We are an offshore contractor with two construction vessels, and we want to build our own remotely operated vehicles instead of hiring them.
We need a design for a work-class vehicle and the tether management system that carries it to depth.

1. Work at 3,000 m in sea water, vehicle and tether system alike.
2. Rate the vehicle at 150 hp. The ship supplies 3,000 V three-phase and can give 167 kW to the whole set.
3. At rest in the water, push at least 900 kgf ahead and sideways, and 600 kgf up or down.
4. Fit two manipulators. One must hold 100 kg at 1.7 m from its mount and turn valves that need 150 N m. The other steadies the vehicle on a structure and lifts 150 kg.
5. Carry 3,000 kg slung under the vehicle, through to the launcher.
6. Give the vehicle at least 300 m of tether, recovered at 25 m/min or faster against 300 kgf.
7. Fit our launcher. It latches under a head of 160 mm diameter, on a neck 110 mm in diameter and 90 mm long. The umbilical is armoured, 40 mm in diameter.
8. Docked and without a slung load, weigh no more than 6.5 t in air and measure no more than 2.4 m across.
9. While the vehicle hangs, neither a wrong command nor a loss of power may drop it.
10. The first contract is seabed probing. Carry our 9 kg probe at the port bow, and a sensor lead at least 3.6 m above the vehicle's underside. So equipped, the vehicle must float slightly light.
11. Crews must be able to repair it on deck with hand tools.
12. We will build four sets a year, at a build cost of about US$2.5 million each.

---

**What the brief loads**

At 3,000 m the sea presses with 1,025 × 9.81 × 3,000 = 30 MPa. Only what must stay dry gets a pressure housing. Everything else is flooded, solid or filled with compensated oil.

The mass budget is 3,700 kg for the vehicle, 130 kg for job equipment and 2,000 kg for the tether unit. With 3,000 kg slung below, the latch holds 6,830 kg (67 kN) and the launcher 8,830 kg (87 kN). The dock's rubber pads, still squeezed by 8 mm, add 4 × 150 N/mm × 8 mm = 4.8 kN to the latch, 72 kN in all.

**A hat, not a garage**

A garage would have to enclose about 3.8 m of vehicle with its folded arm, plus a mast and a probe boom outside the frame. A top hat holds the vehicle by one central pin and leaves its sides free. The pin is round, so the vehicle needs no exact heading to dock. The hat's bumper is 2,160 mm across, and the mast stands ahead of it.

**Thrust from seven equal units**

Each thruster is planned for 354 kgf. Two pointing ahead and two sideways would give 708 kgf each way, which is too little. Four set at 45° give 4 × 354 × 0.707 = 1,001 kgf both ways, less what two of them lose by running astern. Three upright ones handle depth.

A 45 cm³ motor at 200 bar gives about 140 N m and drives a 390 mm propeller directly. At 1,000 rpm it takes 45 L/min. The four level units need 180 of the main pump's 191 L/min, so all seven can't run at full speed together.

Seven per vehicle makes 28 a year. That justifies dies for investment-cast A356 propellers and pedestals, machined only at hubs, housing ends and holes. The ducts are machined from cast nylon rings.

**Power and oil**

A bought 150 kW oil-filled motor drives both pumps. The main pump feeds the thrusters at 220 bar. A limiter holds it to 70 kW, or 191 L/min at that pressure, as its full 83 kW would leave nothing of the ship's supply for the loss in the cable. The tool pump gives 75 L/min at 205 bar to the manipulators. Together they deliver 70 + 26 = 96 kW of oil power.

Four valve packs of one design, three on the vehicle and one on the hat, keep the spares list short. Their manifolds are milled and cross-drilled, with the driver boards in oil under the covers.

**Frame and float**

The frame is welded from sawn 6061 box section and laser-cut plate. This suits the cost aim, because four sets a year can't carry large frame tooling. Steel in the same sections would add more than 700 kg and use up the mass allowance before any extra foam is counted.

The lift enters through a stainless post screwed to two solid 80 mm aluminium bars. Their weakest section, 58 × 77 mm at a screw hole, sees 3.27 kN m / 57,300 mm³ = 57 MPa. 
The slings hang on four lugs welded under the middle posts, where the lift comes down. At mid-bay, half the slung load would bend each keel rail to about 60 MPa at a drilled section. Each lug is a 20 mm plate set across its rail, so that both side walls pull. If a wave doubles the load while only two lugs carry it, on slings 15° from upright, each takes 2 × 29.4 / 2 / cos 15° = 30.4 kN. That is 30,400 / (37 × 20) = 41 MPa beside the eye. The rail's more loaded side wall takes 29.4 / 2 + 7.9 × 45 / 74 = 19.5 kN on about 66 × 6 mm, or 49 MPa, where welding leaves the alloy a yield of about 115 MPa. A sling that leans along the vehicle bends its lug the weak way. At the weld that gives 7.9 kN × 45 mm / 5,330 mm³ = 67 MPa, and 85 MPa with the 18 MPa of straight pull. At 30° it would pass the yield.

Five rotationally moulded HDPE skins are filled with 2,345 L of syntactic foam. The skin serves as the foam's mould and its armour, which saves carving and coating blocks. Moulding asks for rounded edges, here 18 mm.

**The dry canister**

One titanium tube, 250 mm outside with a 25 mm wall, holds the power supply, multiplexer and controller. The hoop stress at its bore is 2 × 30 × 125² / (125² − 100²) = 167 MPa, against about 275 MPa yield for grade 2. Turned end rings are welded on, so the long tube needs no precise boring. Each cap has two O-rings.

**A latch that load keeps shut**

Springs close three dogs under the pin's head, and hydraulic cylinders open them. Each spring gives about 410 N when open. The cylinder pulls 12 kN at 200 bar.

When the vehicle hangs, the head's skirt drops behind a 6 mm lip on each dog. The vehicle must then be lifted before any dog can withdraw. A wave can do that, and an open command just then would drop it. The dogs' opening line therefore leaves its valve pack through a lock valve, which a spring holds shut. Only sea pressure opens it, from 30 m down or 3 bar, while a wave 6 m high puts no more than 0.6 bar on it. Deeper down, the vehicle floats when nothing is slung below. For slung loads a hand screw keeps the valve shut at any depth. Oil can always flow back through it, so the springs can shut the dogs. On deck the crew joins a hand pump to the hose in its place to open them. Each dog carries 24 kN on about 560 mm², or 43 MPa, right beside the edge of the plate that supports it.

**Keeping the tether in its groove**

Six layers of 28 mm tether fit on a 600 mm barrel, room for 376 m; 350 m is wound on. The level wind must travel 330 mm each way. If only the upper sheave moved, the tether would cross the 500 mm between the sheaves at 33° and climb the groove's 22.5° flanks. Both sheaves therefore sit in one frame that swings about the line on which the tether leaves.

The drum drive gives 1,550 N m through a 100:18 gear. At the top layer that is 1,550 / 0.454 = 3.4 kN, or 348 kgf. At 15 rpm the slowest layer still comes in at just over 29 m/min. The power sheave adds 300 N m, or 1.5 kN at the tether. The level-wind screw moves 10 kN, while tipping the swing frame takes under 1 kN by estimate.

The hat's steel cheeks are C-shaped, so the wound drum slides in from ahead with its bearings. The price is bending: about 65 MPa in each cheek under the full lift. The lift beam above sees about 110 MPa.

**Two manipulators from shared parts**

Both use the same swing actuator, shoulder cylinder and wrist. The working arm's links are titanium plate between bought vane actuators. The grabber has a telescopic boom and hardened claws.

With 100 kg at the arm's full 1.92 m reach, the shoulder needs about 2.5 kN m including the arm's weight. The 50 mm cylinder gives 40 kN × 0.129 m = 5.2 kN m there. At the lower stop its lever shrinks to 67 mm, which leaves 2.7 against about 2.2 kN m. The elbow needs 1.14 of its 1.38 kN m, and wrist pitch 0.52 of 0.64. Swing (1,180 N m) carries no weight on a level vehicle. Yaw has 640 N m and needs under 400, even with the hand pitched down and turned aside. Roll gives 170 N m. Each jaw closes with 9.5 kN × 26/60 = 4.1 kN.

The grabber with 150 kg needs about 1.7 kN m at its lower stop, against the same 2.7. Its boom cylinder pushes 20 kN and pulls 13 kN. At full stroke the bushes are only 85 mm apart, so load and friction together take about 5 kN by estimate. The camera's pan and tilt are a bought unit of 30 N m.

**Lines, assembly and service**

The 3,000 V feeds have their own connectors. Fibre carries data to the canister. Free loops of hose follow the arm, grabber boom and swing frame.

The hat is built first, then the vehicle's frame is welded. Power unit, valve packs, canister, thrusters and manipulators follow, then the float, held by ten tie rods. Job equipment goes on last, and the vehicle is then docked in the hat from below. Each thruster is held by four M12 screws.

**Check against the brief**

1. Depth: to be tested. The canister's stress is acceptable on paper, but the welded housing and the foam need pressure tests.
2. Power: 150 hp is met by the motor's rating (201 hp), but with the limiter the pumps take only about 96 / 0.8 × 0.92 = 110 kW, or 148 hp, from its shaft, with the motor at 92% by estimate; oil power is 129 hp. The 167 kW supply is to be tested at full load. With pumps and motor at 80% overall and the main pump at 83 kW, the vehicle's hydraulics, hat unit and transformers would take about 166 kW, before any loss in over 3 km of cable. The limiter takes off 13 / 0.8 = 16 kW, which leaves 167 − 150 = 17 kW for the cable. If the cable loses more, the limiter must be set lower, at some cost in thrust.
3. Thrust: missed so far ahead and sideways, to be tested up and down. The planned thrust needs a 5.4 m/s jet, and the propeller's 334 mm pitch advances only 5.6 m/s, so its blades hardly bite. It needs a coarser pitch, worked out within the motor's 140 N m and for running astern, as two of the four level units always do, and all three upright ones to push up. For 900 kgf the level ones may lose only a fifth of their 354 kgf astern, which a pull test must show. Full-thrust life of the 6205 bearings is only about 1,000 hours. You have yet to tell us your hours at full thrust; if they are more, the housing needs larger bearings.
4. Manipulators: met on torque, at 1.92 m reach and 170 N m of roll. The grabber's rating is 180 kg, but its claw tips close with only 9.5 kN × 26/230 = 1.1 kN, so a heavy load must lie in the claws; that hold is to be tested, and so is its grip on a structure to steady the vehicle.
5. Slung load: to be tested. By the sums above, the four lugs carry it with a wave's jerk counted in, on 4.75 t shackles and slings no more than 15° from upright, which puts a common hook 3 m below the lugs. A jerk that doubled every load would bring the lift beam, the closest to yield after the lugs' welds, to 2 × 110 = 220 of 355 MPa. Lugs, frame, latches and hat must be proof-loaded together before use.
6. Tether: length and speed met, with 350 m and at least 29 m/min. The pull is to be tested, because friction in the exit tube and bell mouth takes part of what drum and power sheave give.
7. Launcher: met at the latch, clearance to be checked; head, neck and a 44 mm umbilical bore are built to the given sizes. The mast, though, ends 150 mm above the socket's tip and 1.9 m from its axis, so we need your launcher's drawing to see whether it clears.
8. Mass and width: met, at 5.83 t by budget and 2.16 m.
9. No drop: not yet met with a slung load, otherwise to be tested in waves. While the vehicle's weight or the pads keep the skirt down on the dogs, the lips block them. When a wave lifts the vehicle, the lock valve keeps an open command from the dogs. It is made to order, so its opening depth, its tightness at 200 bar and its hand screw must all be tested. With a slung load, safety below 30 m hangs on that screw, so turning it home belongs on the crew's launch list. A list can be forgotten, so this stays open until the lock has a switch that shows the ship the screw is home; the model has none. With the screw home the vehicle can't leave the hat, so how it undocks after landing a load is still to be settled with you.
10. Probe and lead: met; the lead leaves the mast at 4.0 m. Trim is to be tested, at an estimated 25 kg buoyant.
11. Repair: to be tested on deck. Joints between units are screwed.
12. Cost: not costed. Stock sections, repeated thrusters and valve packs, shared manipulator parts and bought hydraulics serve it, but suppliers' prices and shop hours must be added up against the US$2.5 million before release.

Three trade-offs remain. Latching needs 9 kN to squeeze the dock's rubber pads, which takes the vertical thrust and help from the tether, as the upright units push up astern. Whether the two together reach 9 kN must be calculated with the new propeller. The foam can float only about 80 kg of other equipment in place of the probe gear and trim lead, by estimate. With the probe fitted, its housing hangs 380 mm below the frame, so the vehicle can't stand on its keel on deck. Blocks can slip or let it tip in a swell, so each set comes with a steel cradle, fixed to the deck, that holds both keel rails 450 mm up, clear of the lugs and the probe's boom.

The model that follows leaves out the cradle and doesn't have the coarser propeller or the lock's switch yet. I'm holding back its release until both are worked out and the cost is added up.

design.py (build123d, millimetres) builds the pieces and their assembly, and ends with product, the parts list, where each made piece names the folder of its shop programs. Its other words: bodies: what moves as one, the first standing still; joins: how the copies of a body hold; joints: a tree, each at 0 in the pose drawn; stops: copies that meet at the end of a range; loops: pins that close a linkage; couples: gears, screws, belts and cables; springs: their two ends; cables: drawn only; order: each copy with the way it comes from, and how far; show: about six seconds of the product at work; carries: the load of its use; yearly: how many are made in a year; spec: the ratings, loads, sizes and flows of such a product; drives: what moves each axis; tools: tool points with their payload; balances: it walks, flies, swims or balances; tolerances: datums, sizes and fits that matter, by piece. Part 1 of 6:

FILE: design.py
"""Work-class ROV, 150 hp, latched under its top-hat tether unit. The bow points to -x and port is -y."""
import math
from collections import defaultdict
from contextlib import contextmanager
from functools import cache

from build123d import *


def polar(radius, degrees):
    return radius * math.cos(math.radians(degrees)), radius * math.sin(math.radians(degrees))


def circle_of(radius, count, z=0, start=0):
    return [(*polar(radius, start + 360 * k / count), z) for k in range(count)]


def grid(xs, ys, zs):
    return [(x, y, z) for x in xs for y in ys for z in zs]


def both(value):
    return -value, value


def level(spots, z):
    return [(*spot[:2], z) for spot in spots]


UP, DOWN, AFT, FORE, STBD, PORT = (0, 0, 1), (0, 0, -1), (1, 0, 0), (-1, 0, 0), (0, 1, 0), (0, -1, 0)

# ---------------------------------------------------------------- sizes: vehicle (heights from the frame's underside)
LENGTH, WIDTH, HEIGHT = 2970, 1520, 1950
KEEL_HEIGHT = 380  # the tool head hangs this far below the frame
KEEL, RAIL, NOSE_RAIL, BAR = (80, 100, 6), (80, 80, 6), (50, 80, 5), (50, 50, 4)  # box sections
STERN, SIDE = LENGTH / 2, WIDTH / 2
SIDE_RAIL, INSIDE = SIDE - RAIL[0] / 2, SIDE - RAIL[0]
BAY = 715
POSTS = [-700 + BAY * k for k in range(4)]
SPAN = BAY - RAIL[0]
BASE_TOP, FRAME_TOP = KEEL[1], 1070
RAIL_UNDER = FRAME_TOP - RAIL[1]
MID_RAIL_Z, STUB_X = 460, -470
POST_BOLTS = (250, 840)
HEAVY_RAIL = (*RAIL[:2], 12)
FLOOD_HOLE = 12  # every closed section floods and drains
SPINE_Y, AFT_SPINE_Y = 130, 300
PAD, DECK, WEB, RACK = 20, 15, 15, 15
DECK_TOP, PAD_UNDER = BASE_TOP + DECK, RAIL_UNDER - PAD
NOSE_X, NOSE_ANGLE, NOSE_TOP, BROW_X = -1450, 15, 1770, -800
CHIN_X = POSTS[0] - RAIL[0] / 2
BAR_X, BAR_Z, BAR_RISE, BAR_CROWN, BAR_BEND = NOSE_X + BAR[0] / 2, 1215, 215, 180, 150
SHELF_Z = BAR_Z + BAR_RISE + BAR[1] / 2
LIFT_X, LIFT_POST, LIFT_FLANGE, LIFT_BOLTS = 220, (130, 15), 40, 120
RACK_Y = 430
# float
FLOAT_HEIGHT, FLOAT_CHAMFER, FLOAT_ROUND, FLOAT_WALL, SEAM = HEIGHT - FRAME_TOP, 45, 18, 8, 2
FRONT_ARCH, AFT_ARCH = (-290, 420, 1565), (845, 430, 1465)  # x, width, crown
WELL_Y, WELL_D, AFT_WELL_X, AFT_WELL_D = 430, 490, 1150, 450
CENTRE_Y, RECESS_X, RECESS_TOP = 285, 880, 1830
DOCK_WELL_X, DOCK_WELL = (LIFT_X - 270, LIFT_X + 350), 140  # takes the top hat's bell mouth
SLOT_WIDTH, SLOT_X, NOTCH_Y = 430, -1000, 425
NOSE_TIES, SIDE_TIES, CENTRE_TIES = [(-600, 640), (-600, SPINE_Y)], [(130, 600), (1330, 600)], [(480, -SPINE_Y), (480, SPINE_Y)]
# thrusters: z along the shaft from the duct's inlet, the foot toward -y
DUCT_D, DUCT_LENGTH, THROAT_D, PROPELLER_D = 470, 190, 396, 390
FOOT_Y, FOOT_THICK, HOUSING_D, HOUSING_LENGTH = -240, 18, 110, 122
FOOT_ROWS, FOOT_HALF = (-26, -106), 25  # 80 x 50 for M12
DUCT_SCREW_R, DUCT_SCREW_ANGLES, EAR = 218, (30, 150, 256, 284), 16
BEARING = (25, 52, 15)  # 6205
BEARING_Z, RETAINER_TOP, HUB_Z, HUB_D = -36, 18, (26, 104), 70
KEY = (8, 7, 50)  # DIN 6885 A
BLADE_RISE, BLADE_SPREAD = 66, 0.62  # half its width over the radius
FRONT_THRUSTER, AFT_THRUSTER, LIFTER_Z = (-665, 355), (1205, 375), 1480  # the middle of the duct's inlet
THRUSTER_Z = PAD_UNDER + FOOT_Y
# power unit, valve packs and boxes
MOTOR_X, MOTOR_D, MOTOR_Z, MOUNT_HEIGHT = (-180, 680), 400, 385, 45
MOTOR_FEET = grid((-20, 560), both(235), [DECK_TOP + MOUNT_HEIGHT])
BOX_LENGTH, BOX_WIDTH, COVER_LENGTH, BOX_WALL, GASKET = 350, 140, 300, 14, 1.5
MANIFOLD_HEIGHT, COVER_HEIGHT, JUNCTION_HEIGHT, LID = 105, 80, 80, 8
BOX_MOUNTS, COVER_SCREWS = grid(both(163), both(55), [0]), grid((-135, 0, 135), both(63), [0])
VALVE_XS, VALVE_Y, GALLERY_Y, PORT_Z = (-100, -50, 0, 50, 100), -32, 24, {"T": 77, "A": 58, "P": 39, "B": 20}
DRIVER_SIZE, CONTROLLER_SIZE, BOARD, BOARD_INSET, BOARD_BOSS = (160, 54), (160, 100), 1.6, 5, 5
DRIVER_FEED, DRIVER_SENSORS, DRIVER_VALVES = (60, 8), (-72, 10), [(25 * k - 62, -20) for k in range(5)]  # sockets
CONTROLLER_SOCKETS = {"24 V": (62, 25), "multiplexer": (-66, 20), "valve packs": (-66, 36), "alarms": (-66, -36), "lamp dimming": (52, -38), "pan and tilt": (28, -38)}
RACK_ROWS = (790, 430)
CANISTER_Z, CANISTER_D, CANISTER_WALL, CANISTER_LENGTH, CAP_THICK, CAP_SPIGOT = 1235, 250, 25, 1100, 40, 36
FOOT = 12  # of the bought units, each held by M10 screws
FOOTPRINT = {"Compensator": [(-88, 0), (88, 0)], "Filter": [(-68, 0), (68, 0)], "Reservoir": [(x, y) for x in both(180) for y in both(160)], "Transformer": [(-138, 0), (138, 0)],
             "Gyro": [(-118, 0), (118, 0)], "Doppler log": [(-100, 0), (100, 0)], "Depth gauge": [(-48, 0), (48, 0)], "Trim weight": [(-143, 0), (143, 0)],
             "Sonar": [(-82, 0), (82, 0)], "Beacon": [(-74, 0), (74, 0)], "Pan unit": [(-72, 0), (72, 0)], "Probe drive": [(-82, 0), (82, 0)], "Hat power unit": [(x, y) for x in both(170) for y in both(220)]}
LOG_AT, CAMERA_X = (1280, 60), -1230
DECK_UNITS = [*[("Compensator", -600, y) for y in (-570, -400)], *[("Compensator", x, -580) for x in (880, 1090, 1300)], *[("Filter", -600, y) for y in (330, 460, 590)],
              ("Reservoir", 1090, 490), ("Transformer", 930, -340), ("Gyro", 1290, -215), ("Doppler log", *LOG_AT), ("Depth gauge", -300, -245), ("Trim weight", 290, 350)]
SHELF_UNITS = [("Sonar", -1340, -75), ("Beacon", -1340, 95), ("Beacon", -1125, -60)]
LAMP_YS, STERN_LAMP_Y = (520, 650), 580
UNIT_PORTS = {"Compensator": {"oil": ((0, 0, 340), UP)}, "Filter": {"in": ((56, 0, 55), AFT), "out": ((-56, 0, 55), FORE)},
              "Reservoir": {"suction 1": ((-140, -140, 160), PORT), "suction 2": ((100, -140, 160), PORT), **{f"return {k + 1}": ((x, 0, 300), UP) for k, x in enumerate((-220, -150, -80))}, "level": ((0, 0, 310), UP),
                            **{f"drain {k + 1}": ((x, -140, 160), PORT) for k, x in enumerate((-220, -65, 220))}},
              "Transformer": {"in": ((-60, 0, 230), UP), "out": ((60, 0, 230), UP), "oil": ((0, 50, 230), UP)}, "Gyro": {"plug": ((0, 0, 265), UP)}, "Doppler log": {"plug": ((0, 0, 155), UP)},
              "Depth gauge": {"plug": ((0, 0, 215), UP)}, "Sonar": {"plug": ((65, 0, 70), AFT)}, "Probe drive": {"plug": ((0, 0, 110), UP)},
              "Hat power unit": {"P": ((0, -90, 345), UP), "T": ((0, -170, 345), UP), "plug": ((0, 0, 300), UP)}}
# cables and hoses: diameter and jacket
TETHER, CORE, MAINS, BRANCH = (28, "#e8b400 rubber"), (30, "#e8b400 rubber"), (22, "black rubber"), (16, "black rubber")  # all for 3.3 kV
SIGNAL, LEAD = (11, "black rubber"), (8, "black rubber")
SUCTION, TRUNK, HOSE, THIN_HOSE, PILOT_HOSE, OIL_TUBE = (48, "#5d7470 rubber"), (26, "black rubber"), (20, "black rubber"), (13, "black rubber"), (8, "#202226 rubber"), (9, "#4a4436 plastic")
ARM_HOSE, SLEEVE, THIN_SLEEVE, PROBE_HOSE, LOOM, WIRE = (14, "#e0b020 rubber"), (20, "black rubber"), (16, "black rubber"), (28, "#1d4f9c rubber"), (5, "grey plastic"), (3, "red plastic")
# job equipment, all to port
GUARD, GUARD_TOP = (40, 80, 6), 1850
GUARD_Y = -SIDE - GUARD[0] / 2
PANEL_FRONT, PANEL_FOOT, PANEL_SEAM, PANEL = -1500, 1235, 1440, 12
FENDER_ENDS, FENDER_SECTION, FENDER_Z, FENDER_SCREWS = (-1110, 1030), (20, 50), 30, (-1000, -350, 350, 950)
BOOM_TUBE, BOOM_Y, BOOM_Z, BOOM_ENDS, HANGERS, HANGER_BOLTS = (90, 5), -800, -70, (-1470, 1515), (-590, 140, 1250), 18
TOOL_HEAD, TOOL_LID = (300, 300, 6), 10
MAST_X, LOWER_MAST, UPPER_MAST, MAST_TOP = -1545, (70, 5, 630, 2850), (80, 4, 2700, 4100), 4220  # diameter, wall, foot, top
MAST_CLAMPS, MAST_SPLICE, MAST_HEAD_BOLT = (1290, 1700), (2740, 2810), 4050
ARM_X, ARM_Y = -1230, 560
SWING_BOLTS = circle_of(62, 4, 0, 45)
# arm and grabber: x forward from the swing axis, z up from the deck
SHOULDER, CYLINDER_FOOT, CYLINDER_EYE, ELBOW = (121, 205), (175, 85), (440, -92), (840, -115)  # the last two on the upper arm
FOREARM, WRIST, ROLL_BACK, ROLL_LENGTH = 483, 133, 86, 96
LINK_PLATE, LINK_HALF, YOKE_HALF, PIVOT = 12, 50, 64, 25
LINK_OUTER = LINK_HALF + LINK_PLATE
SHOULDER_SPAN, ELBOW_SPAN, GRABBER_SPAN, BOOM_STROKE = (-32, 88), (-170, 100), (-32, 73), 300
ARM_POSE = {"shoulder": 68, "elbow": -152, "pitch": 88}
GRABBER_POSE = {"swing": -48, "shoulder": -4}
CRANK_PIVOT, IDLER_PIVOT, CRANK, CRANK_SWING, JAW_LINK, JAW_MIDDLE, FINGER = (28, 45), (62, 13), 26, 27, 60, 24, 15
# top hat: x and y from the docking pin, heights from the float's top
HAT_D, HAT_HEIGHT = 2160, 1930
HOOP, HOOP_R, HOOP_GAP, BUMPER = (60, 60, 5), 950, 70, 15
HAT_FLOOR, HAT_CEILING = 140, 1750
HOOP_ZS = (HAT_FLOOR - HOOP_GAP - HOOP[1], HAT_FLOOR, HAT_CEILING - BUMPER - HOOP[1], HAT_CEILING + HOOP_GAP)
GUARD_POST, GUARD_POST_R, POST_PLATE, POST_BOLT_ANGLE = (50, 100, 5), 930, 10, 3.5
GIRDER, GIRDER_Y, GIRDER_HALF = (70, HOOP_GAP, 6), 470, 835
CROWN_GIRDER = (*GIRDER[:2], 10)
CROSS_BEAM, CROSS_X, TIE_X, LIFT_BEAM = (80, 140, 8), 370, 790, (150, 150, 10)
CHEEK, TRAY_PLATE, LATCH_PLATE, DOCK_PADS, PAD_SQUEEZE = 15, 12, 40, both(190), 15
CHEEK_IN, CHEEK_OUT, LATCH_Z = GIRDER_Y - CHEEK / 2, GIRDER_Y + CHEEK / 2, HAT_FLOOR - GIRDER[1]
DOG, DOG_LIP, DOG_TIP, DOG_STROKE, DOG_ANGLES = (90, 60, 40), 6, 52, 30, (60, 180, 300)
LATCH_SPRING = (4, 36, 7, 92, 80)  # wire, outside, active coils, free and fitted length
DRUM_AT, DRUM_FLANGE_D, DRUM_FLANGE, DRUM_BARREL, DRUM_WIDTH = (-50, 960), 1200, 15, (600, 6), 735
TETHER_D, TETHER_LAYERS, TETHER_TURNS = TETHER[0], 6, 26  # the drum holds 376 m; the encoder keeps three turns on it
TETHER_PACK_D = DRUM_BARREL[0] + 2 * TETHER_LAYERS * TETHER_D
MODULE, GEAR_TEETH, PINION_TEETH, GEAR_WIDTH, BACKLASH, HOB_TIP = 6, 100, 18, 40, 0.3, 1.2
PINION_AT = (DRUM_AT[0] + MODULE * (GEAR_TEETH + PINION_TEETH) / 2, DRUM_AT[1])
SHEAVE_R, SHEAVE_HALF, POWER_SHEAVE, WIND_SHEAVE = 200, 30, (630, 715), (630, 1215)
WIND_X, WIND_Z, WIND_RAILS, WIND_RAIL_D, WIND_TRAVEL, WIND_LEAD = 600, 1570, (510, 690), 40, 330, 12
ROLLER_D, ROLLER_WIDTH, PINCH_ANGLE, ROLLER_SPREAD, PINCH_TRAVEL = 90, 36, -78, 12, 5
PINCH_SPRING = (6, 38, 7, 93, 75)  # as the latch spring; 890 N each
EXIT_TUBE, EXIT_BEND, EXIT_LEAD, EXIT_MOUTH = (70, 5), 305, 50, 40
EXIT_Z, TETHER_BED = POWER_SHEAVE[1] - SHEAVE_R, SHEAVE_R - TETHER_D / 2  # no face that the tether bends over is tighter than the sheaves
EXIT_TUBE_Z = EXIT_Z + 15  # the tether lies on the tube's floor, in line with the swing axis
EXIT_FOOT = EXIT_TUBE_Z - EXIT_BEND
CHEEK_ANODES, DRUM_ANODES, SWING_ANODE, CARRIAGE_ANODE = [(60, 420), (330, 1250)], circle_of(500, 2, 0, 45), (540, 500), (785, WIND_Z)
HAT_PACK_AT, HAT_BOX_X, HAT_BEACON_Z, DOCK_TRAVEL = (590, 570), -510, 480, 600
LOW_UNITS, HIGH_TRANSFORMER_X, HAT_LAMPS = [("Hat power unit", -640, 0), ("Compensator", -610, 400)], -735, grid([-700], both(330), [0])

# ---------------------------------------------------------------- materials and finishes
ALU, SHEET_ALU, CAST_ALU = "aluminium 6061-T6", "aluminium 5052-H32", "aluminium A356"
STEEL, INOX, TITANIUM = "structural steel S355", "stainless steel 316", "titanium grade 2"
ACETAL = "acetal (POM)"
HARD_INOX = "stainless steel 420"
GREY, DARK, BLACK, YELLOW = "#74777c paint", "#33363a paint", "#17181a paint", "#f2a900 paint"
LIGHT, BRIGHT, ARM_GREY, ANODISED = "#b4b6ba paint", "stainless steel", "#8d8f94 metal", "black anodised aluminium"

# ---------------------------------------------------------------- modelling aids
STAND, HANG = (Align.CENTER, Align.CENTER, Align.MIN), (Align.CENTER, Align.CENTER, Align.MAX)
PITCH = {3: 0.5, 4: 0.7, 5: 0.8, 6: 1, 8: 1.25, 10: 1.5, 12: 1.75, 16: 2, 20: 2.5, 24: 3}
CLEAR = {3: 3.4, 4: 4.5, 5: 5.5, 6: 6.6, 8: 9, 10: 11, 12: 13, 16: 17.5, 20: 22}
PIECES = {}


def made(name, material, finish, **more):
    def enter(function):
        PIECES[name] = {"folder": function.__name__[5:], "material": material, "finish": finish, **more}
        return cache(function)
    return enter


def bought(name, sold_as, finish, kg, material="steel", **more):
    def enter(function):
        PIECES[name] = {"bought": sold_as, "finish": finish, "material": material, "grams": round(kg * 1000, 1), **more}
        return cache(function)
    return enter


def thread(m, start, end, male=True, pitch=None):
    return {"male": male, "d": m, "pitch": pitch or PITCH[m], "from": list(start), "to": list(end)}


def on(spot, out):
    """The place at a spot whose Z points along out."""
    return Plane(origin=tuple(spot), z_dir=tuple(out)).location


def holes(spots, out, d, depth):
    with Locations(*[on(spot, out) for spot in spots]):
        Cylinder(d / 2, depth, align=HANG, mode=Mode.SUBTRACT)


def tapped(spots, out, m, depth):
    """Blind threads, with the tap drill three pitches deeper."""
    holes(spots, out, m, depth)
    holes(spots, out, round(m - PITCH[m] + 0.01, 1), depth + 3 * PITCH[m])


def countersunk(spots, out, m, depth):
    with Locations(*[on(spot, out) for spot in spots]):
        Cone(CLEAR[m] / 2, 1.12 * m, 1.12 * m - CLEAR[m] / 2, align=HANG, mode=Mode.SUBTRACT)
    holes(spots, out, CLEAR[m], depth)


def bosses(spots, out, d, height):
    with Locations(*[on(spot, out) for spot in spots]):
        Cylinder(d / 2, height, align=STAND)


def block(xs, ys, zs, radius=0, mode=Mode.ADD):
    """A block between two x, two y and two z, with its upright edges rounded."""
    with BuildSketch(Plane.XY.offset(zs[0])) as plan:
        with Locations((sum(xs) / 2, sum(ys) / 2)):
            Rectangle(xs[1] - xs[0], ys[1] - ys[0])
        if radius:
            fillet(plan.vertices(), radius)
    extrude(plan.sketch, zs[1] - zs[0], mode=mode)


def shape(corners, plane=Plane.XY):
    """A face through corners (x, y) or (x, y, radius)."""
    turning = sum(a[0] * b[1] - b[0] * a[1] for a, b in zip(corners, [*corners[1:], corners[0]]))
    with BuildSketch() as sketch:
        Polygon(*[corner[:2] for corner in corners][::1 if turning > 0 else -1], align=None)
        for corner in corners:
            if len(corner) > 2 and corner[2]:
                fillet(sketch.vertices().sort_by_distance((*corner[:2], 0))[0], corner[2])
    return plane * sketch.sketch


def rounded(corners, radius):
    return [corner if len(corner) > 2 else (*corner, radius) for corner in corners]


def turned(profile):
    """Revolves a profile of (radius, z) about Z."""
    revolve(shape(profile, Plane.XZ), Axis.Z)


EDGE_BREAK = 0.3


def break_edges(piece, axis=Axis.Z):
    """A plate or tube that is too large to tumble has the cut edges of both faces or ends broken by hand, before it is drilled."""
    levels = piece.faces().filter_by(axis).group_by(axis)
    chamfer([edge for face in levels[0] + levels[-1] for edge in face.edges()], EDGE_BREAK)


def inside_corners(part):
    """The edges at which two faces meet in a hollow."""
    def hollow(edge):
        spot, faces = edge @ 0.5, [face for face in part.faces() if edge in face.edges()]
        across = faces[0].normal_at(spot) - faces[-1].normal_at(spot)
        return across.length > 0.2 and part.is_inside(spot + across.normalized() * 0.2)
    return [edge for edge in part.edges() if hollow(edge)]


def box_bar(section, length, mitres=(0, 0)):
    """A box section (width along Y, height, wall) along X about the origin. A mitre shortens its +Y side."""
    width, height, wall = section
    with BuildSketch(Plane.YZ) as cut:
        Rectangle(width, height)
        Rectangle(width - 2 * wall, height - 2 * wall, mode=Mode.SUBTRACT)
    extrude(cut.sketch, length / 2, both=True)
    for end, angle in zip((-1, 1), mitres):
        if angle:
            slope = math.tan(math.radians(angle))
            split(bisect_by=Plane((end * length / 2, -width / 2, 0), z_dir=(-end, -slope, 0)))


# ---------------------------------------------------------------- standard parts
SCREW_HEAD = {3: 5.5, 4: 7, 5: 8.5, 6: 10, 8: 13, 10: 16, 12: 18, 16: 24, 20: 30}
SOCKET = {3: 2.5, 4: 3, 5: 4, 6: 5, 8: 6, 10: 8, 12: 10, 16: 14, 20: 17}
NUT = {10: (16, 8.4), 12: (18, 10.8), 16: (24, 14.8), 20: (30, 18)}
WASHER = {8: (8.4, 16, 1.6), 16: (17, 30, 3)}


def hexagon(across, z0, z1, mode=Mode.ADD):
    with BuildSketch(Plane.XY.offset(z0)) as plan:
        RegularPolygon(across / 2, 6, major_radius=False)
    extrude(plan.sketch, z1 - z0, mode=mode)


@cache
def make_screw(m, length):
    with BuildPart() as part:
        Cylinder(SCREW_HEAD[m] / 2, m, align=STAND)
        Cylinder(m / 2, length, align=HANG)
        hexagon(SOCKET[m], 0.45 * m, m, Mode.SUBTRACT)
    return part.part


@cache
def make_flat_screw(m, length):
    with BuildPart() as part:
        turned([(0, 0), (1.12 * m, 0), (m / 2, -0.62 * m), (m / 2, -length), (0, -length)])
        hexagon(SOCKET[m] * 0.8, -0.44 * m, 0, Mode.SUBTRACT)
    return part.part


@cache
def make_set_screw(m, length):
    with BuildPart() as part:
        Cylinder(m / 2, length, align=HANG)
        hexagon(m / 2, -m / 2, 0, Mode.SUBTRACT)
    return part.part


@cache
def make_nut(m):
    with BuildPart() as part:
        hexagon(NUT[m][0], 0, NUT[m][1])
        Cylinder(m / 2, NUT[m][1], align=STAND, mode=Mode.SUBTRACT)
    return part.part


@cache
def make_rod(m, length):
    with BuildPart() as part:
        Cylinder(m / 2, length, align=HANG)
    return part.part


@cache
def make_dowel(d, length):
    with BuildPart() as part:
        Cylinder(d / 2, length, align=STAND)
        chamfer(part.edges().filter_by(GeomType.CIRCLE), d / 10)
    return part.part


@cache
def make_lock_nut(m):
    across, height = NUT[m]
    with BuildPart() as part:
        hexagon(across, 0, height)
        turned([(0, height), (0.47 * across, height), (0.4 * across, height + 0.3 * m), (0, height + 0.3 * m)])
        Cylinder(m / 2, 2 * height, align=STAND, mode=Mode.SUBTRACT)
    return part.part


def ring(bore, outside, width):
    with BuildPart() as part:
        Cylinder(outside / 2, width, align=STAND)
        Cylinder(bore / 2, width, align=STAND, mode=Mode.SUBTRACT)
    return part.part


@cache
def make_washer(m):
    return ring(*WASHER[m])


@cache
def make_o_ring(bore, cord):
    with BuildPart() as part:
        Torus((bore + cord) / 2, cord / 2)
    return part.part


STANDARD = {"Screw": "ISO4762 M", "Flat screw": "ISO10642 M", "Set screw": "ISO4026 M", "Nut": "ISO4032 M", "Lock nut": "ISO7040 M", "Washer": "ISO7089 M", "Rod": "ROD M", "Dowel": "ISO2338 ", "O ring": "ORING "}


def standard(kind, *size):
    """Enters a standard part in the list of pieces and gives its name."""
    code = "x".join(f"{value:g}" for value in size)
    name = f"{kind} {'M' if STANDARD[kind].endswith('M') else ''}{code}"
    PIECES[name] = {"bought": STANDARD[kind] + code, **({"material": "rubber NBR"} if kind == "O ring" else {"material": INOX, "finish": BRIGHT})}
    return name


# ---------------------------------------------------------------- frame: 6061 box sections and plate, MIG welded
def flood_holes(section, length):
    holes(grid(both(length / 2 - 120), [0], [-section[1] / 2]), DOWN, FLOOD_HOLE, section[2])


def plain_bar(section, length, mitres=(0, 0)):
    with BuildPart() as part:
        box_bar(section, length, mitres)
        flood_holes(section, length)
    return part.part


def thruster_place(inlet, side):
    """A level thruster at 45 degrees, hung by its foot, with its motor toward the centre line."""
    toward = 1 if inlet[0] < 0 else -1
    axis = Vector(toward, side, 0).normalized()
    return Plane((inlet[0], side * inlet[1], THRUSTER_Z), x_dir=Vector(DOWN).cross(axis), z_dir=axis).location


FOOT_HOLES = grid(both(FOOT_HALF), [FOOT_Y], FOOT_ROWS)


def foot_spots(inlet):
    return level([tuple((thruster_place(inlet, 1) * Pos(*spot)).position) for spot in FOOT_HOLES], PAD)


@made("Keel rail", ALU, GREY)
def make_keel_rail():
    with BuildPart() as part:
        box_bar(KEEL, LENGTH, (45, 45))
        flood_holes(KEEL, LENGTH)
        holes(grid(FENDER_SCREWS, [-KEEL[0] / 2], [FENDER_Z - KEEL[1] / 2]), PORT, 8, KEEL[2])
        holes(grid(HANGERS, both(HANGER_BOLTS), [KEEL[1] / 2]), UP, CLEAR[10], KEEL[1])
    return part.part


@made("End rail", ALU, GREY)
def make_end_rail():
    return plain_bar(KEEL, WIDTH, (45, 45))


@made("Floor beam", ALU, GREY)
def make_floor_beam():
    return plain_bar(KEEL, 2 * INSIDE)


@made("Post", ALU, GREY)
def make_post():
    with BuildPart() as part:
        box_bar(RAIL, RAIL_UNDER - BASE_TOP)
        holes([(z - (RAIL_UNDER + BASE_TOP) / 2, RAIL[0] / 2, 0) for z in POST_BOLTS], STBD, CLEAR[12], RAIL[0])
        holes(grid(both((RAIL_UNDER - BASE_TOP) / 2 - 45), [0], [-RAIL[1] / 2]), DOWN, FLOOD_HOLE, RAIL[2])
    return part.part


TOP_RAIL_X, ARCH_FRONT = FRONT_ARCH[0] + FRONT_ARCH[1] / 2, FRONT_ARCH[0] - FRONT_ARCH[1] / 2


@made("Top rail", ALU, GREY)
def make_top_rail():
    with BuildPart() as part:
        box_bar(RAIL, STERN - TOP_RAIL_X, (0, 45))
    return part.part


@made("Short top rail", ALU, GREY)
def make_short_top_rail():
    with BuildPart() as part:
        box_bar(RAIL, ARCH_FRONT - CHIN_X)
    return part.part


@made("Stern rail", ALU, GREY)
def make_stern_rail():
    with BuildPart() as part:
        box_bar(RAIL, WIDTH, (45, 45))
        holes(grid(both(STERN_LAMP_Y), [0], [-RAIL[1] / 2]), DOWN, 10, RAIL[2])
    return part.part


def top_beam(section):
    with BuildPart() as part:
        box_bar(section, 2 * INSIDE)
        holes(grid(both(AFT_SPINE_Y + 150), [0], [section[1] / 2]), UP, FLOOD_HOLE, section[2])
    return part.part


@made("Top beam", ALU, GREY)
def make_top_beam():
    return top_beam(RAIL)


@made("Heavy top beam", ALU, GREY)
def make_heavy_top_beam():
    """It takes most of the lift from the spines' front ends down into the wash plate."""
    return top_beam(HEAVY_RAIL)


@made("Bay rail", ALU, GREY)
def make_bay_rail():
    return plain_bar(RAIL, SPAN)


def bay_middle(k):
    return POSTS[k] + BAY / 2


@made("Front spine", ALU, GREY)
def make_front_spine():
    with BuildPart() as part:
        box_bar(RAIL, SPAN)
        holes([(SPAN / 2 - 60, 0, -RAIL[1] / 2)], DOWN, FLOOD_HOLE, RAIL[2])
        holes([(NOSE_TIES[1][0] - bay_middle(0), 0, RAIL[1] / 2)], UP, CLEAR[16], RAIL[1])
    return part.part


LIFT_SEAT_D, LIFT_SEAT, WEDGE_WASHER = 42, 3, (21.4, 39, 3.4)


@made("Lift spine", ALU, GREY)
def make_lift_spine():
    """Solid bar, which the lifting screws can be tightened on"""
    seats = [(LIFT_X + x - bay_middle(1), 0, -RAIL[1] / 2) for x in both(LIFT_BOLTS)]
    with BuildPart() as part:
        Box(SPAN, *RAIL[:2])
        holes(seats, DOWN, CLEAR[20], RAIL[1])
        holes(seats, DOWN, LIFT_SEAT_D, LIFT_SEAT)
    return part.part


@bought("Wedge washer", "wedge-locking washer pair M20, large outside", BRIGHT, 0.02, INOX)
def make_wedge_washer():
    return ring(*WEDGE_WASHER)


STUB_LENGTH = MID_RAIL_Z - RAIL[1] / 2 - BASE_TOP


@made("Stub post", ALU, GREY)
def make_stub_post():
    return plain_bar(RAIL, STUB_LENGTH)


NOSE_SLOPE = math.tan(math.radians(NOSE_ANGLE))
NOSE_RAIL_RUN = CHIN_X - BAR_X - BAR[0] / 2
NOSE_RAIL_LENGTH = NOSE_RAIL_RUN / math.cos(math.radians(NOSE_ANGLE))


@made("Nose rail", ALU, GREY)
def make_nose_rail():
    with BuildPart() as part:
        box_bar(NOSE_RAIL, NOSE_RAIL_LENGTH + 100)
        for end in (-1, 1):
            split(bisect_by=Plane((end * NOSE_RAIL_LENGTH / 2, 0, 0), z_dir=(-end, end * NOSE_SLOPE, 0)))
        flood_holes(NOSE_RAIL, NOSE_RAIL_LENGTH)
    return part.part


BAR_PATH = [(-SIDE, 0), (-BAR_CROWN - BAR_RISE, 0), (-BAR_CROWN, BAR_RISE), (BAR_CROWN, BAR_RISE), (BAR_CROWN + BAR_RISE, 0), (SIDE, 0)]


@made("Lamp bar", "aluminium 6061-T4", GREY)
def make_lamp_bar():
    with BuildPart() as part:
        with BuildLine():
            FilletPolyline(*BAR_PATH, radius=BAR_BEND)
        with BuildSketch(Plane.YZ.offset(-SIDE)):
            Rectangle(*BAR[:2])
            Rectangle(BAR[0] - 2 * BAR[2], BAR[1] - 2 * BAR[2], mode=Mode.SUBTRACT)
        sweep()
        holes([(side * y, -BAR[0] / 2, 0) for y in LAMP_YS for side in (-1, 1)], PORT, 10, BAR[2])
    return part.part


def tie_threads(ties):
    return [thread(16, (x, y, 0), (x, y, PAD), male=False) for x, y in ties]


# The pads are drawn in the vehicle's plan for the starboard side; turned over, they serve to port.
@made("Front pad", ALU, GREY, threads=tie_threads(NOSE_TIES))
def make_front_pad():
    inner = SPINE_Y - RAIL[0] / 2
    with BuildPart() as part:
        extrude(shape([(CHIN_X, inner), (-550, inner, 20), (-550, INSIDE), (CHIN_X, INSIDE), (-800, 380, 40), (-800, 220, 40)]), PAD)
        break_edges(part)
        holes(foot_spots(FRONT_THRUSTER), UP, 12, PAD)
        holes(level(NOSE_TIES, PAD), UP, 16, PAD)
    return part.part


@made("Aft pad", ALU, GREY, threads=tie_threads(SIDE_TIES[1:]))
def make_aft_pad():
    inner, back = AFT_SPINE_Y - RAIL[0] / 2 - 20, STERN - RAIL[0]
    with BuildPart() as part:
        extrude(shape([(1160, inner, 20), (back, inner), (back, SIDE_RAIL), (1260, SIDE_RAIL, 20), (1160, 440, 40)]), PAD)
        break_edges(part)
        holes(foot_spots(AFT_THRUSTER), UP, 12, PAD)
        holes(level(SIDE_TIES[1:], PAD), UP, 16, PAD)
    return part.part


@made("Tie gusset", ALU, GREY, threads=tie_threads(SIDE_TIES[:1]))
def make_tie_gusset():
    front = POSTS[1] + RAIL[0] / 2
    with BuildPart() as part:
        extrude(shape([(front, 530), (front + 90, 550, 20), (front + 190, SIDE_RAIL), (front, SIDE_RAIL)]), PAD)
        holes(level(SIDE_TIES[:1], PAD), UP, 16, PAD)
    return part.part


SLING_EYE, SLING_EYE_DROP = 25, 45  # for the 22 mm pin of a 4.75 t shackle


@made("Sling lug", ALU, GREY)
def make_sling_lug():
    """It lies across the keel rail, so that both side walls take the pull"""
    with BuildPart() as part:
        extrude(shape([(-KEEL[0] / 2, 0), (KEEL[0] / 2, 0), (25, -75, 22), (-25, -75, 22)]), PAD)
        holes([(0, -SLING_EYE_DROP, PAD)], UP, SLING_EYE, PAD)
    return part.part


LIFTER_RIB, LIFTER_RIB_X = 15, 76


@made("Lifter bracket", ALU, GREY)
def make_lifter_bracket():
    top = LIFTER_Z - RAIL_UNDER
    with BuildPart() as part:
        extrude(shape([(-130, 0), (130, 0), (130, RAIL[1], 20), (90, top, 15), (-90, top, 15), (-130, RAIL[1], 20)]), PAD)
        break_edges(part)
        holes([(x, top + z, PAD) for x, _, z in FOOT_HOLES], UP, 12, PAD)
    return part.part


@made("Lifter rib", ALU, GREY)
def make_lifter_rib():
    """Two of them take the thrust's moment from the thruster's foot down to the spine"""
    with BuildPart() as part:
        extrude(shape([(0, 0), (30, 0, 10), (70, RAIL[1], 30), (42, 385, 60), (15, 460, 8), (0, 460)]), LIFTER_RIB)
        break_edges(part)
    return part.part


def lift_web(drop):
    """A bulkhead under a top beam that spreads the lift to the posts; hoses pass through its holes."""
    with BuildPart() as part:
        lower = [(INSIDE, -drop), (300, -drop, 30), (240, -290, 60), (-240, -290, 60), (-300, -drop, 30), (-INSIDE, -drop)] if drop > 290 else [(INSIDE, -drop), (-INSIDE, -drop)]
        extrude(shape([(-INSIDE, 0), (INSIDE, 0), *lower]), WEB)
        holes(grid([-560, -300, 0, 300, 560], [-140], [WEB]), UP, 150, WEB)
        break_edges(part)
    return part.part


@made("Wash plate", ALU, DARK)
def make_wash_plate():
    return lift_web(470)


@made("Lift web", ALU, DARK)
def make_lift_web():
    return lift_web(280)


@made("Front deck", ALU, LIGHT)
def make_front_deck():
    with BuildPart() as part:
        block((-STERN, CHIN_X), both(SIDE), (0, PAD))
        block((-1290, CHIN_X - 50), both(400), (0, PAD), 40, Mode.SUBTRACT)
        break_edges(part)
        for y in both(ARM_Y):
            holes([(ARM_X + dx, y + dy, PAD) for dx, dy, _ in SWING_BOLTS], UP, CLEAR[12], PAD)
    return part.part


DECK_WINDOWS = [((-480, -70), (290, 640)), ((-480, -70), (-640, -290)), ((100, 650), (490, 640)), ((100, 650), (-640, -490)),
                ((-620, -240), (-200, 200)), ((100, 440), (-130, 130)), ((830, 1130), (-170, 290))]


@made("Deck", ALU, DARK)
def make_deck():
    with BuildPart() as part:
        block((CHIN_X, STERN), both(INSIDE), (0, DECK))
        for xs, ys in DECK_WINDOWS:
            block(xs, ys, (0, DECK), 40, Mode.SUBTRACT)
        holes([(*LOG_AT, DECK)], UP, 170, DECK)
        break_edges(part)
        holes(level(MOTOR_FEET, DECK), UP, 16, DECK)
        for name, x, y in DECK_UNITS:
            holes([(x + dx, y + dy, DECK) for dx, dy in FOOTPRINT[name]], UP, 10, DECK)
    return part.part


RACK_LENGTH, RACK_HEIGHT = BAY - WEB, RAIL_UNDER - DECK_TOP - 40


@made("Rack", ALU, DARK)
def make_rack():
    with BuildPart() as part:
        block(both(RACK_LENGTH / 2), (0, RACK_HEIGHT), (0, RACK))
        for x in both(280):
            block((x - 40, x + 40), (90, 400), (0, RACK), 35, Mode.SUBTRACT)
            block((x - 40, x + 40), (470, 760), (0, RACK), 35, Mode.SUBTRACT)
        break_edges(part)
        for z in RACK_ROWS:
            holes([(x, z - DECK_TOP + y, RACK) for x, y, _ in BOX_MOUNTS], UP, 10, RACK)
    return part.part


@made("Sensor shelf", ALU, GREY)
def make_sensor_shelf():
    with BuildPart() as part:
        block((NOSE_X, SLOT_X - 20), both(SLOT_WIDTH / 2 - 20), (0, DECK), 50)
        break_edges(part)
        for name, x, y in SHELF_UNITS:
            holes([(x + dx, y + dy, DECK) for dx, dy in FOOTPRINT[name]], UP, 10, DECK)
        holes([(CAMERA_X + dx, dy, DECK) for dx, dy in FOOTPRINT["Pan unit"]], UP, 10, DECK)
        holes([(SLOT_X - 80, 120, DECK)], UP, 70, DECK)
    return part.part


# The lift post carries the vehicle and its load on the docking pin; the tether runs down inside it.
LIFT_FLANGE_TOP = FRAME_TOP + LIFT_FLANGE
LIFT_POST_TOP = HEIGHT - 60
SOCKET_D, SOCKET_LENGTH, SOCKET_FLANGE_D, SOCKET_FLANGE, SOCKET_CAP, SOCKET_SCREWS = 90, 115, 170, 15, 6, circle_of(73, 4)
TETHER_CONE = (68, 30, 90)  # wide and narrow diameter, length


@made("Lift flange", INOX, BRIGHT)
def make_lift_flange():
    front, tip, fork, outer, inner = -LIFT_BOLTS - 40, CENTRE_TIES[0][0] - LIFT_X + 40, LIFT_BOLTS + 30, SPINE_Y + 40, SPINE_Y - 30
    half = [(front, outer), (tip, outer), (tip, inner), (fork, inner)]
    with BuildPart() as part:
        extrude(shape(rounded([*half, *[(x, -y) for x, y in half[::-1]]], 20)), LIFT_FLANGE)
        break_edges(part)
        holes([(0, 0, LIFT_FLANGE)], UP, LIFT_POST[0] - 2 * LIFT_POST[1], LIFT_FLANGE)
        holes(grid(both(LIFT_BOLTS), both(SPINE_Y), [LIFT_FLANGE]), UP, 20, LIFT_FLANGE)
        holes([(x - LIFT_X, y, LIFT_FLANGE) for x, y in CENTRE_TIES], UP, 16, LIFT_FLANGE)
        tapped(SOCKET_SCREWS, DOWN, 10, 22)
    return part.part


def tube(d, wall, length):
    """Along Z from the origin."""
    Cylinder(d / 2, length, align=STAND)
    Cylinder(d / 2 - wall, length, align=STAND, mode=Mode.SUBTRACT)


@made("Lift post", INOX, BRIGHT)
def make_lift_post():
    with BuildPart() as part:
        tube(*LIFT_POST, LIFT_POST_TOP - LIFT_FLANGE_TOP)
    return part.part


@made("Tether socket", INOX, BRIGHT)
def make_tether_socket():
    """The tether's aramid braid is potted in the cone, and pulls the flange up against the lift flange"""
    wide, narrow, length = TETHER_CONE
    with BuildPart() as part:
        turned([(wide / 2, 0), (SOCKET_FLANGE_D / 2, 0), (SOCKET_FLANGE_D / 2, SOCKET_FLANGE), (SOCKET_D / 2, SOCKET_FLANGE), (SOCKET_D / 2, SOCKET_LENGTH - 3), (SOCKET_D / 2 - 3, SOCKET_LENGTH),
                (narrow / 2 + 5, SOCKET_LENGTH), (narrow / 2, SOCKET_LENGTH - 15), (narrow / 2, length)])
        holes(SOCKET_SCREWS, DOWN, CLEAR[10], SOCKET_FLANGE)
    return part.part


def potting(cone, core):
    """The resin round a cable's broomed strength members; the core passes through it."""
    wide, narrow, length = cone
    with BuildPart() as part:
        turned([(core / 2, 0), (wide / 2, 0), (narrow / 2, length), (core / 2, length)])
    return part.part


@bought("Tether potting", "epoxy socketing resin, 0.15 L", "#c9b27a plastic", 0.23, "epoxy resin")
def make_tether_potting():
    return potting(TETHER_CONE, MAINS[0])


@made("Socket cap", INOX, BRIGHT)
def make_socket_cap():  # keeps the cone seated when the tether is slack
    with BuildPart() as part:
        bosses([(0, 0, 0)], UP, SOCKET_FLANGE_D, SOCKET_CAP)
        holes([(0, 0, 0)], DOWN, 40, SOCKET_CAP)
        holes(SOCKET_SCREWS, DOWN, CLEAR[10], SOCKET_CAP)
    return part.part


PIN_NECK, PIN_HEAD, PIN_BORE, PIN_RECESS, PIN_BEVEL = 100, 150, 50, 132, 13  # diameters, and the bevel for the butt weld to the post
PIN_COLLAR, PIN_SKIRT, PIN_SHOULDER, PIN_LOCK, PIN_BAND, PIN_TOP = 56, 117, 124, 138, 146, 171  # heights above the float
PIN_THREAD, PIN_THREAD_RELIEF, PIN_LOCK_SEAT = (90, 3), 6, 5  # diameter and pitch
RESTRICTOR, RESTRICTOR_THREAD, RESTRICTOR_ROOT, RESTRICTOR_ARC = (52, "black rubber"), (52, 2, 24), EXIT_FOOT - 15, 54  # diameter, pitch and length; degrees of it that lie in the exit tube's bend


def restrictor_thread(male):
    m, pitch, length = RESTRICTOR_THREAD
    return thread(m, (0, 0, PIN_TOP), (0, 0, PIN_TOP - length - (0 if male else 2 * pitch)), male, pitch)


@made("Docking pin", INOX, BRIGHT, threads=[thread(PIN_THREAD[0], (0, 0, PIN_TOP), (0, 0, PIN_SHOULDER + PIN_THREAD_RELIEF), pitch=PIN_THREAD[1]), restrictor_thread(False)])
def make_docking_pin():
    """The dogs find its neck anywhere between the skirt's touching them and the top hat's sitting on the float."""
    root, neck, head, bore, post = LIFT_POST_TOP - HEIGHT, PIN_NECK / 2, PIN_HEAD / 2, PIN_BORE / 2, LIFT_POST[0] / 2
    crest, relief, run_out = PIN_THREAD[0] / 2, PIN_THREAD[0] / 2 - 0.75 * PIN_THREAD[1], PIN_SHOULDER + PIN_THREAD_RELIEF
    with BuildPart() as part:
        turned([(bore + 1, root), (post - PIN_BEVEL, root), (post, root + PIN_BEVEL), (post, -30), (head, -15), (head, PIN_COLLAR - 2), (head - 2, PIN_COLLAR), (neck, PIN_COLLAR), (neck, PIN_SHOULDER),
                (relief, PIN_SHOULDER), (relief, run_out), (crest, run_out), (crest, PIN_TOP - 2), (crest - 2, PIN_TOP), (bore, PIN_TOP), (bore, root + 1)])
        holes([(0, 0, PIN_TOP)], UP, RESTRICTOR_THREAD[0], RESTRICTOR_THREAD[2] + 4)
        holes([(crest, 0, PIN_LOCK)], AFT, 8.2, PIN_LOCK_SEAT)  # drilled with the head screwed home
    return part.part


@made("Pin head", INOX, BRIGHT, threads=[thread(PIN_THREAD[0], (0, 0, PIN_TOP), (0, 0, PIN_SHOULDER), False, PIN_THREAD[1])])
def make_pin_head():
    """A nut on the pin, locked by a set screw. Under load its skirt drops behind the dogs' lips, so that the latches can't be drawn while the vehicle hangs"""
    head, bore = PIN_HEAD / 2, PIN_THREAD[0] / 2
    with BuildPart() as part:
        turned([(bore, PIN_SHOULDER), (PIN_RECESS / 2, PIN_SHOULDER), (PIN_RECESS / 2, PIN_SKIRT), (head, PIN_SKIRT), (head, PIN_BAND), (head - PIN_TOP + PIN_BAND, PIN_TOP), (bore, PIN_TOP)])
        holes([(head, 0, PIN_LOCK)], AFT, 8, head - bore + 1)
    return part.part


@bought("Bend restrictor", "interlocking polyurethane bend restrictor for 28 mm cable, root M52 x 2, 8 links that lock at R 200 over 90 deg", "#17181a rubber", 0.7, "TPU", threads=[restrictor_thread(True)])
def make_bend_restrictor():
    """Its root. The links bend any way with the tether, and are laid with it"""
    (m, _, length), outside, bore = RESTRICTOR_THREAD, RESTRICTOR[0] / 2, TETHER_D / 2 + 1
    with BuildPart() as part:
        turned([(bore, PIN_TOP - length), (m / 2, PIN_TOP - length), (m / 2, PIN_TOP), (outside + 2, PIN_TOP), (outside + 2, PIN_TOP + 10), (outside, PIN_TOP + 14), (outside, RESTRICTOR_ROOT), (bore, RESTRICTOR_ROOT)])
    return part.part


# ---------------------------------------------------------------- float: five moulded skins, filled with syntactic foam
# Each block is drawn set in by its edge radius, from the frame's top, and grown back, which rounds its edges.
# The main float is split lengthwise into three blocks
def float_openings(inset, ties, arches):
    with BuildSketch(Plane.XZ) as side_view:
        for x, width, crown in arches:
            with Locations((x, 0)):
                SlotOverall(2 * (crown - FRAME_TOP + inset), width + 2 * inset, rotation=90)
    extrude(side_view.sketch, WIDTH, both=True, mode=Mode.SUBTRACT)
    holes(grid([FRONT_ARCH[0]], both(WELL_Y), [FLOAT_HEIGHT]), UP, WELL_D + 2 * inset, FLOAT_HEIGHT)
    holes(level(ties, FLOAT_HEIGHT), UP, 40 + 2 * inset, FLOAT_HEIGHT)


def float_prism(corners, y0, y1, inset):
    with BuildSketch(Plane.XZ.offset(-y1 + inset)) as side_view:
        add(shape(corners))
        offset(amount=-inset, kind=Kind.INTERSECTION)
    extrude(side_view.sketch, y1 - y0 - 2 * inset, dir=PORT)


def chamfer_brow(part, inset):
    outer = part.faces().sort_by(Axis.Y)[-1].edges()
    chamfer([edge for edge in outer if edge.center().Z > 750 and edge.length > 200], FLOAT_CHAMFER - inset * (2 - math.sqrt(2)))


STERN_TOP = [(STERN, FLOAT_HEIGHT - FLOAT_CHAMFER), (STERN - FLOAT_CHAMFER, FLOAT_HEIGHT), (FRONT_ARCH[0] + SEAM, FLOAT_HEIGHT)]


def side_block(inset, shrink=0):
    with BuildPart() as part:
        float_prism([(FRONT_ARCH[0] + SEAM, 0), (STERN, 0), (STERN, FLOAT_HEIGHT), STERN_TOP[-1]], CENTRE_Y + SEAM, SIDE - SEAM, inset)
        top = part.faces().sort_by(Axis.Z)[-1].edges()
        chamfer([top.sort_by(Axis.X)[-1], top.sort_by(Axis.Y)[-1]], FLOAT_CHAMFER - inset * (2 - math.sqrt(2)))
        float_openings(inset + shrink, SIDE_TIES, (FRONT_ARCH, AFT_ARCH))
    return part.part


def centre_block(inset, shrink=0):
    back, ceiling = RECESS_X - shrink, RECESS_TOP - FRAME_TOP + shrink
    fore, aft, floor = DOCK_WELL_X[0] - shrink, DOCK_WELL_X[1] + shrink, FLOAT_HEIGHT - DOCK_WELL - shrink
    well = [(aft, FLOAT_HEIGHT), (aft, floor, 10), (fore, floor, 10), (fore, FLOAT_HEIGHT)]
    with BuildPart() as part:
        float_prism([(FRONT_ARCH[0] + SEAM, LIFT_FLANGE), (back, LIFT_FLANGE), (back, ceiling, 20), (STERN, ceiling), *STERN_TOP[:2], *well, STERN_TOP[2]], SEAM * 2 - CENTRE_Y, CENTRE_Y - SEAM * 2, inset)
        float_openings(inset + shrink, CENTRE_TIES, (FRONT_ARCH, AFT_ARCH))
        holes([(AFT_WELL_X, 0, FLOAT_HEIGHT)], UP, AFT_WELL_D + 2 * (inset + shrink), FLOAT_HEIGHT)
        holes([(LIFT_X, 0, FLOAT_HEIGHT)], UP, PIN_HEAD + 10 + 2 * (inset + shrink), FLOAT_HEIGHT)
    return part.part


def nose_block(inset, shrink=0):
    back, chin = FRONT_ARCH[0] - SEAM, (CHIN_X - NOSE_X) * NOSE_SLOPE
    with BuildPart() as part:
        float_prism([(back, 0), (back, FLOAT_HEIGHT), (BROW_X, FLOAT_HEIGHT), (NOSE_X, NOSE_TOP - FRAME_TOP), (NOSE_X, chin), (CHIN_X, 0)], SEAM, SIDE - SEAM, inset)
        chamfer_brow(part, inset)
        notch = Plane((NOSE_X, NOTCH_Y + 20, chin), z_dir=(0.7, 1, 1))
        split(bisect_by=notch.offset(inset))
        float_openings(inset + shrink, NOSE_TIES, (FRONT_ARCH,))
        block((NOSE_X - 200, SLOT_X + inset), both(SLOT_WIDTH / 2 + inset), (0, FLOAT_HEIGHT), 50 + inset - 8 * shrink, Mode.SUBTRACT)
    return part.part


@cache
def float_body(form, depth, port=False):
    """All of a block that lies deeper than depth under its surface."""
    body = offset(form(FLOAT_ROUND), FLOAT_ROUND - depth, kind=Kind.ARC)
    return mirror(body, Plane.XZ) if port else body


FILL_HOLE = 25
FILL_HOLES = {"Starboard float": (380, 500, 0), "Port float": (380, -500, 0), "Centre float": (400, 0, LIFT_FLANGE), "Starboard nose": (-640, 400, 0), "Port nose": (-640, -400, 0)}


def float_skin(name, form, port=False):
    outside, inside = float_body(form, 0, port), float_body(form, FLOAT_WALL, port)
    with BuildPart() as part:
        add(outside)
        add(inside, mode=Mode.SUBTRACT)
        holes([FILL_HOLES[name]], DOWN, FILL_HOLE, FLOAT_WALL)
    return part.part


FLOAT_SKIN = "#f7b100 plastic"


@made("Starboard float", "HDPE", FLOAT_SKIN)
def make_starboard_float():
    return float_skin("Starboard float", side_block)


@made("Port float", "HDPE", FLOAT_SKIN)
def make_port_float():
    return float_skin("Port float", side_block, port=True)


@made("Centre float", "HDPE", FLOAT_SKIN)
def make_centre_float():
    return float_skin("Centre float", centre_block)

@made("Starboard nose", "HDPE", FLOAT_SKIN)
def make_starboard_nose():
    return float_skin("Starboard nose", nose_block)


@made("Port nose", "HDPE", FLOAT_SKIN)
def make_port_nose():
    return float_skin("Port nose", nose_block, port=True)


FOAM_DENSITY = 430
FOAM_ROUND, FOAM_SHRINK = 26, 1  # the stiff resin neither fills the skin's corners nor lies close round its wells


def foam_core(form, port=False):
    body = offset(form(FOAM_ROUND, FOAM_SHRINK), FOAM_ROUND - FLOAT_WALL, kind=Kind.ARC)
    return mirror(body, Plane.XZ) if port else body


def foam(name, litres):
    """Glass microspheres in epoxy, for 3000 m. With its job equipment and the trim weight the vehicle is some 25 kg buoyant."""
    return bought(name, f"epoxy casting resin filled with glass microspheres, {FOAM_DENSITY} kg/m3, {litres} L", "#d9c8a4 plastic", litres * FOAM_DENSITY / 1000, "epoxy resin")


@foam("Starboard foam", 535)
def make_starboard_foam():
    return foam_core(side_block)


@foam("Port foam", 535)
def make_port_foam():
    return foam_core(side_block, True)


@foam("Centre foam", 365)
def make_centre_foam():
    return foam_core(centre_block)


@foam("Starboard nose foam", 455)
def make_starboard_nose_foam():
    return foam_core(nose_block)


@foam("Port nose foam", 455)
def make_port_nose_foam():
    return foam_core(nose_block, True)


@made("Float washer", INOX, BRIGHT)
def make_float_washer():
    return ring(CLEAR[16], 120, 6)


# ---------------------------------------------------------------- thruster: 354 kgf at 200 bar and 1000 rpm
DUCT_SCREWS = [(*polar(DUCT_SCREW_R, angle), 0) for angle in DUCT_SCREW_ANGLES]
MOTOR_SCREWS, RETAINER_SCREWS = circle_of(45, 4, -HOUSING_LENGTH, 45), circle_of(37, 3, 0, 90)
MOTOR_PILOT, HOUSING_CORE = 60, 45
OIL_PORTS = [((HOUSING_D / 2, 0, -100), AFT), ((-HOUSING_D / 2, 0, -70), FORE)]  # M10 x 1: from the compensator, and to bleed


@cache
def pedestal_casting():
    """Bearing housing, two struts, web and foot, as cast."""
    with BuildPart() as part:
        Cylinder(HOUSING_D / 2, HOUSING_LENGTH, align=HANG)
        for angle in DUCT_SCREW_ANGLES[:2]:
            strut = Plane((0, 0, 0), x_dir=(*polar(1, angle), 0), z_dir=(*polar(1, angle - 90), 0))
            extrude(shape([(40, 0), (DUCT_SCREW_R, 0), (DUCT_SCREW_R, -EAR), (DUCT_SCREW_R - 20, -EAR), (40, -55)], strut), 7, both=True)
        extrude(shape([(-40, 0), (FOOT_Y + 5, 0), (FOOT_Y + 5, -100), (-40, -80)], Plane.YZ), 8, both=True)
        block(both(42), (FOOT_Y, FOOT_Y + FOOT_THICK), (-HOUSING_LENGTH, 0), 4)
        block(both(DUCT_SCREWS[3][0]), (DUCT_SCREWS[3][1] - 12, DUCT_SCREWS[3][1] + 12), (-EAR, 0))
        bosses(DUCT_SCREWS, DOWN, 26, EAR)
        fillet(inside_corners(part.part), 2)
        holes([(0, 0, 0)], UP, HOUSING_CORE, HOUSING_LENGTH)
    return part.part


@made("Pedestal", CAST_ALU, DARK)
def make_pedestal():
    casting = pedestal_casting()
    with BuildPart() as part:
        add(casting)
        holes([(0, 0, 0)], UP, BEARING[1], -BEARING_Z)
        holes([(0, 0, 0)], UP, 57.5, 1.6)  # O-ring 52 x 2
        holes([(0, 0, -HOUSING_LENGTH)], DOWN, MOTOR_PILOT, 10)
        holes([(0, 0, -HOUSING_LENGTH)], DOWN, MOTOR_PILOT + 5.5, 1.6)  # O-ring 60 x 2
        for spot, out in OIL_PORTS:
            holes([spot], out, 10, 12)
            holes([spot], out, 9, (HOUSING_D - HOUSING_CORE) / 2 + 1)
        holes(DUCT_SCREWS, UP, CLEAR[8], EAR)
        holes(FOOT_HOLES, PORT, CLEAR[12], FOOT_THICK)
        tapped(MOTOR_SCREWS, DOWN, 8, 18)
        tapped(RETAINER_SCREWS, UP, 6, 15)
    return part.part


@bought("Bleed plug", "taper plug DIN 906 M10 x 1", BRIGHT, 0.004, INOX, threads=[thread(10, (0, 0, 0), (0, 0, -8), pitch=1)])
def make_bleed_plug():
    with BuildPart() as part:
        Cylinder(5, 8, align=HANG)
        hexagon(5, -4, 0, Mode.SUBTRACT)
    return part.part


DUCT_SECTION = [(207, 0), (DUCT_D / 2, 0), (DUCT_D / 2, 95), (226, DUCT_LENGTH), (214, DUCT_LENGTH), (THROAT_D / 2, 105), (THROAT_D / 2, 30)]


@made("Duct", "PA6", "#2a2c30 plastic")
def make_duct():
    with BuildPart() as part:
        turned(DUCT_SECTION)
        tapped(DUCT_SCREWS, DOWN, 8, 22)
    return part.part


HUB_MIDDLE = sum(HUB_Z) / 2


def blade_section(radius, thick):
    """A lens on the pitch line, the same ahead and astern."""
    half, rise, edge = BLADE_SPREAD * radius, BLADE_RISE / 2, 1.5
    with BuildSketch(Plane.YZ.offset(radius)) as section:
        with BuildLine():
            for side in (-1, 1):
                ThreePointArc((-half, HUB_MIDDLE - rise + side * edge), (0, HUB_MIDDLE + side * thick / 2), (half, HUB_MIDDLE + rise + side * edge))
                Line((side * half, HUB_MIDDLE + side * rise - edge), (side * half, HUB_MIDDLE + side * rise + edge))
        make_face()
    return section.sketch


@cache
def propeller_casting():
    with BuildPart() as blade:
        loft([blade_section(26, 18), blade_section(PROPELLER_D / 2 + 5, 7)], ruled=True)
        Cylinder(PROPELLER_D / 2, 2 * HUB_Z[1], mode=Mode.INTERSECT)
    with BuildPart() as part:
        bosses([(0, 0, HUB_Z[0])], UP, HUB_D, HUB_Z[1] - HUB_Z[0])
        with PolarLocations(0, 3):
            add(blade.part)
        fillet(inside_corners(part.part), 2)
    return part.part


@made("Propeller", CAST_ALU, "#9a9ca0 metal")
def make_propeller():
    casting = propeller_casting()
    with BuildPart() as part:
        add(casting)
        holes([(0, 0, HUB_Z[1])], UP, BEARING[0], HUB_Z[1])
        block((0, BEARING[0] / 2 + 3.3), both(KEY[0] / 2), HUB_Z, mode=Mode.SUBTRACT)
    return part.part


SHAFT_REAR, SHAFT_TIP, THREAD_Z = -108, 142, HUB_Z[1] - 2


def key_slot(x, z, size, mode):
    """A key, or its seat, on the +X side of a shaft along Z; x is its floor."""
    with BuildSketch(Plane.YZ.offset(x)) as plan:
        with Locations((0, z)):
            SlotOverall(size[2], size[0], rotation=90)
    extrude(plan.sketch, size[1], mode=mode)


@made("Propeller shaft", INOX, BRIGHT, threads=[thread(20, (0, 0, SHAFT_TIP), (0, 0, THREAD_Z + 5))])
def make_propeller_shaft():
    seat, slip, journal = BEARING[0] / 2 + 0.005, BEARING[0] / 2 - 0.02, BEARING_Z + 2 * BEARING[2] - 1
    with BuildPart() as part:
        turned([(0, SHAFT_REAR), (19, SHAFT_REAR), (20, SHAFT_REAR + 1), (20, BEARING_Z - 10), (16, BEARING_Z - 6), (16, BEARING_Z), (seat, BEARING_Z), (seat, journal), (slip, journal + 1),
                (slip, THREAD_Z - 1), (slip - 1, THREAD_Z), (8.2, THREAD_Z), (8.2, THREAD_Z + 5), (10, THREAD_Z + 5), (10, SHAFT_TIP - 2), (8, SHAFT_TIP), (0, SHAFT_TIP)])
        holes([(0, 0, SHAFT_REAR)], DOWN, 19, 33)
        hexagon(19.1, SHAFT_REAR, SHAFT_REAR + 26, Mode.SUBTRACT)
        key_slot(BEARING[0] / 2 - 4, HUB_MIDDLE, KEY, Mode.SUBTRACT)
    return part.part


@bought("Key", "parallel key DIN 6885 A 8 x 7 x 50", BRIGHT, 0.02, INOX)
def make_key():
    with BuildPart() as part:
        key_slot(BEARING[0] / 2 - 4, 0, KEY, Mode.ADD)
    return part.part
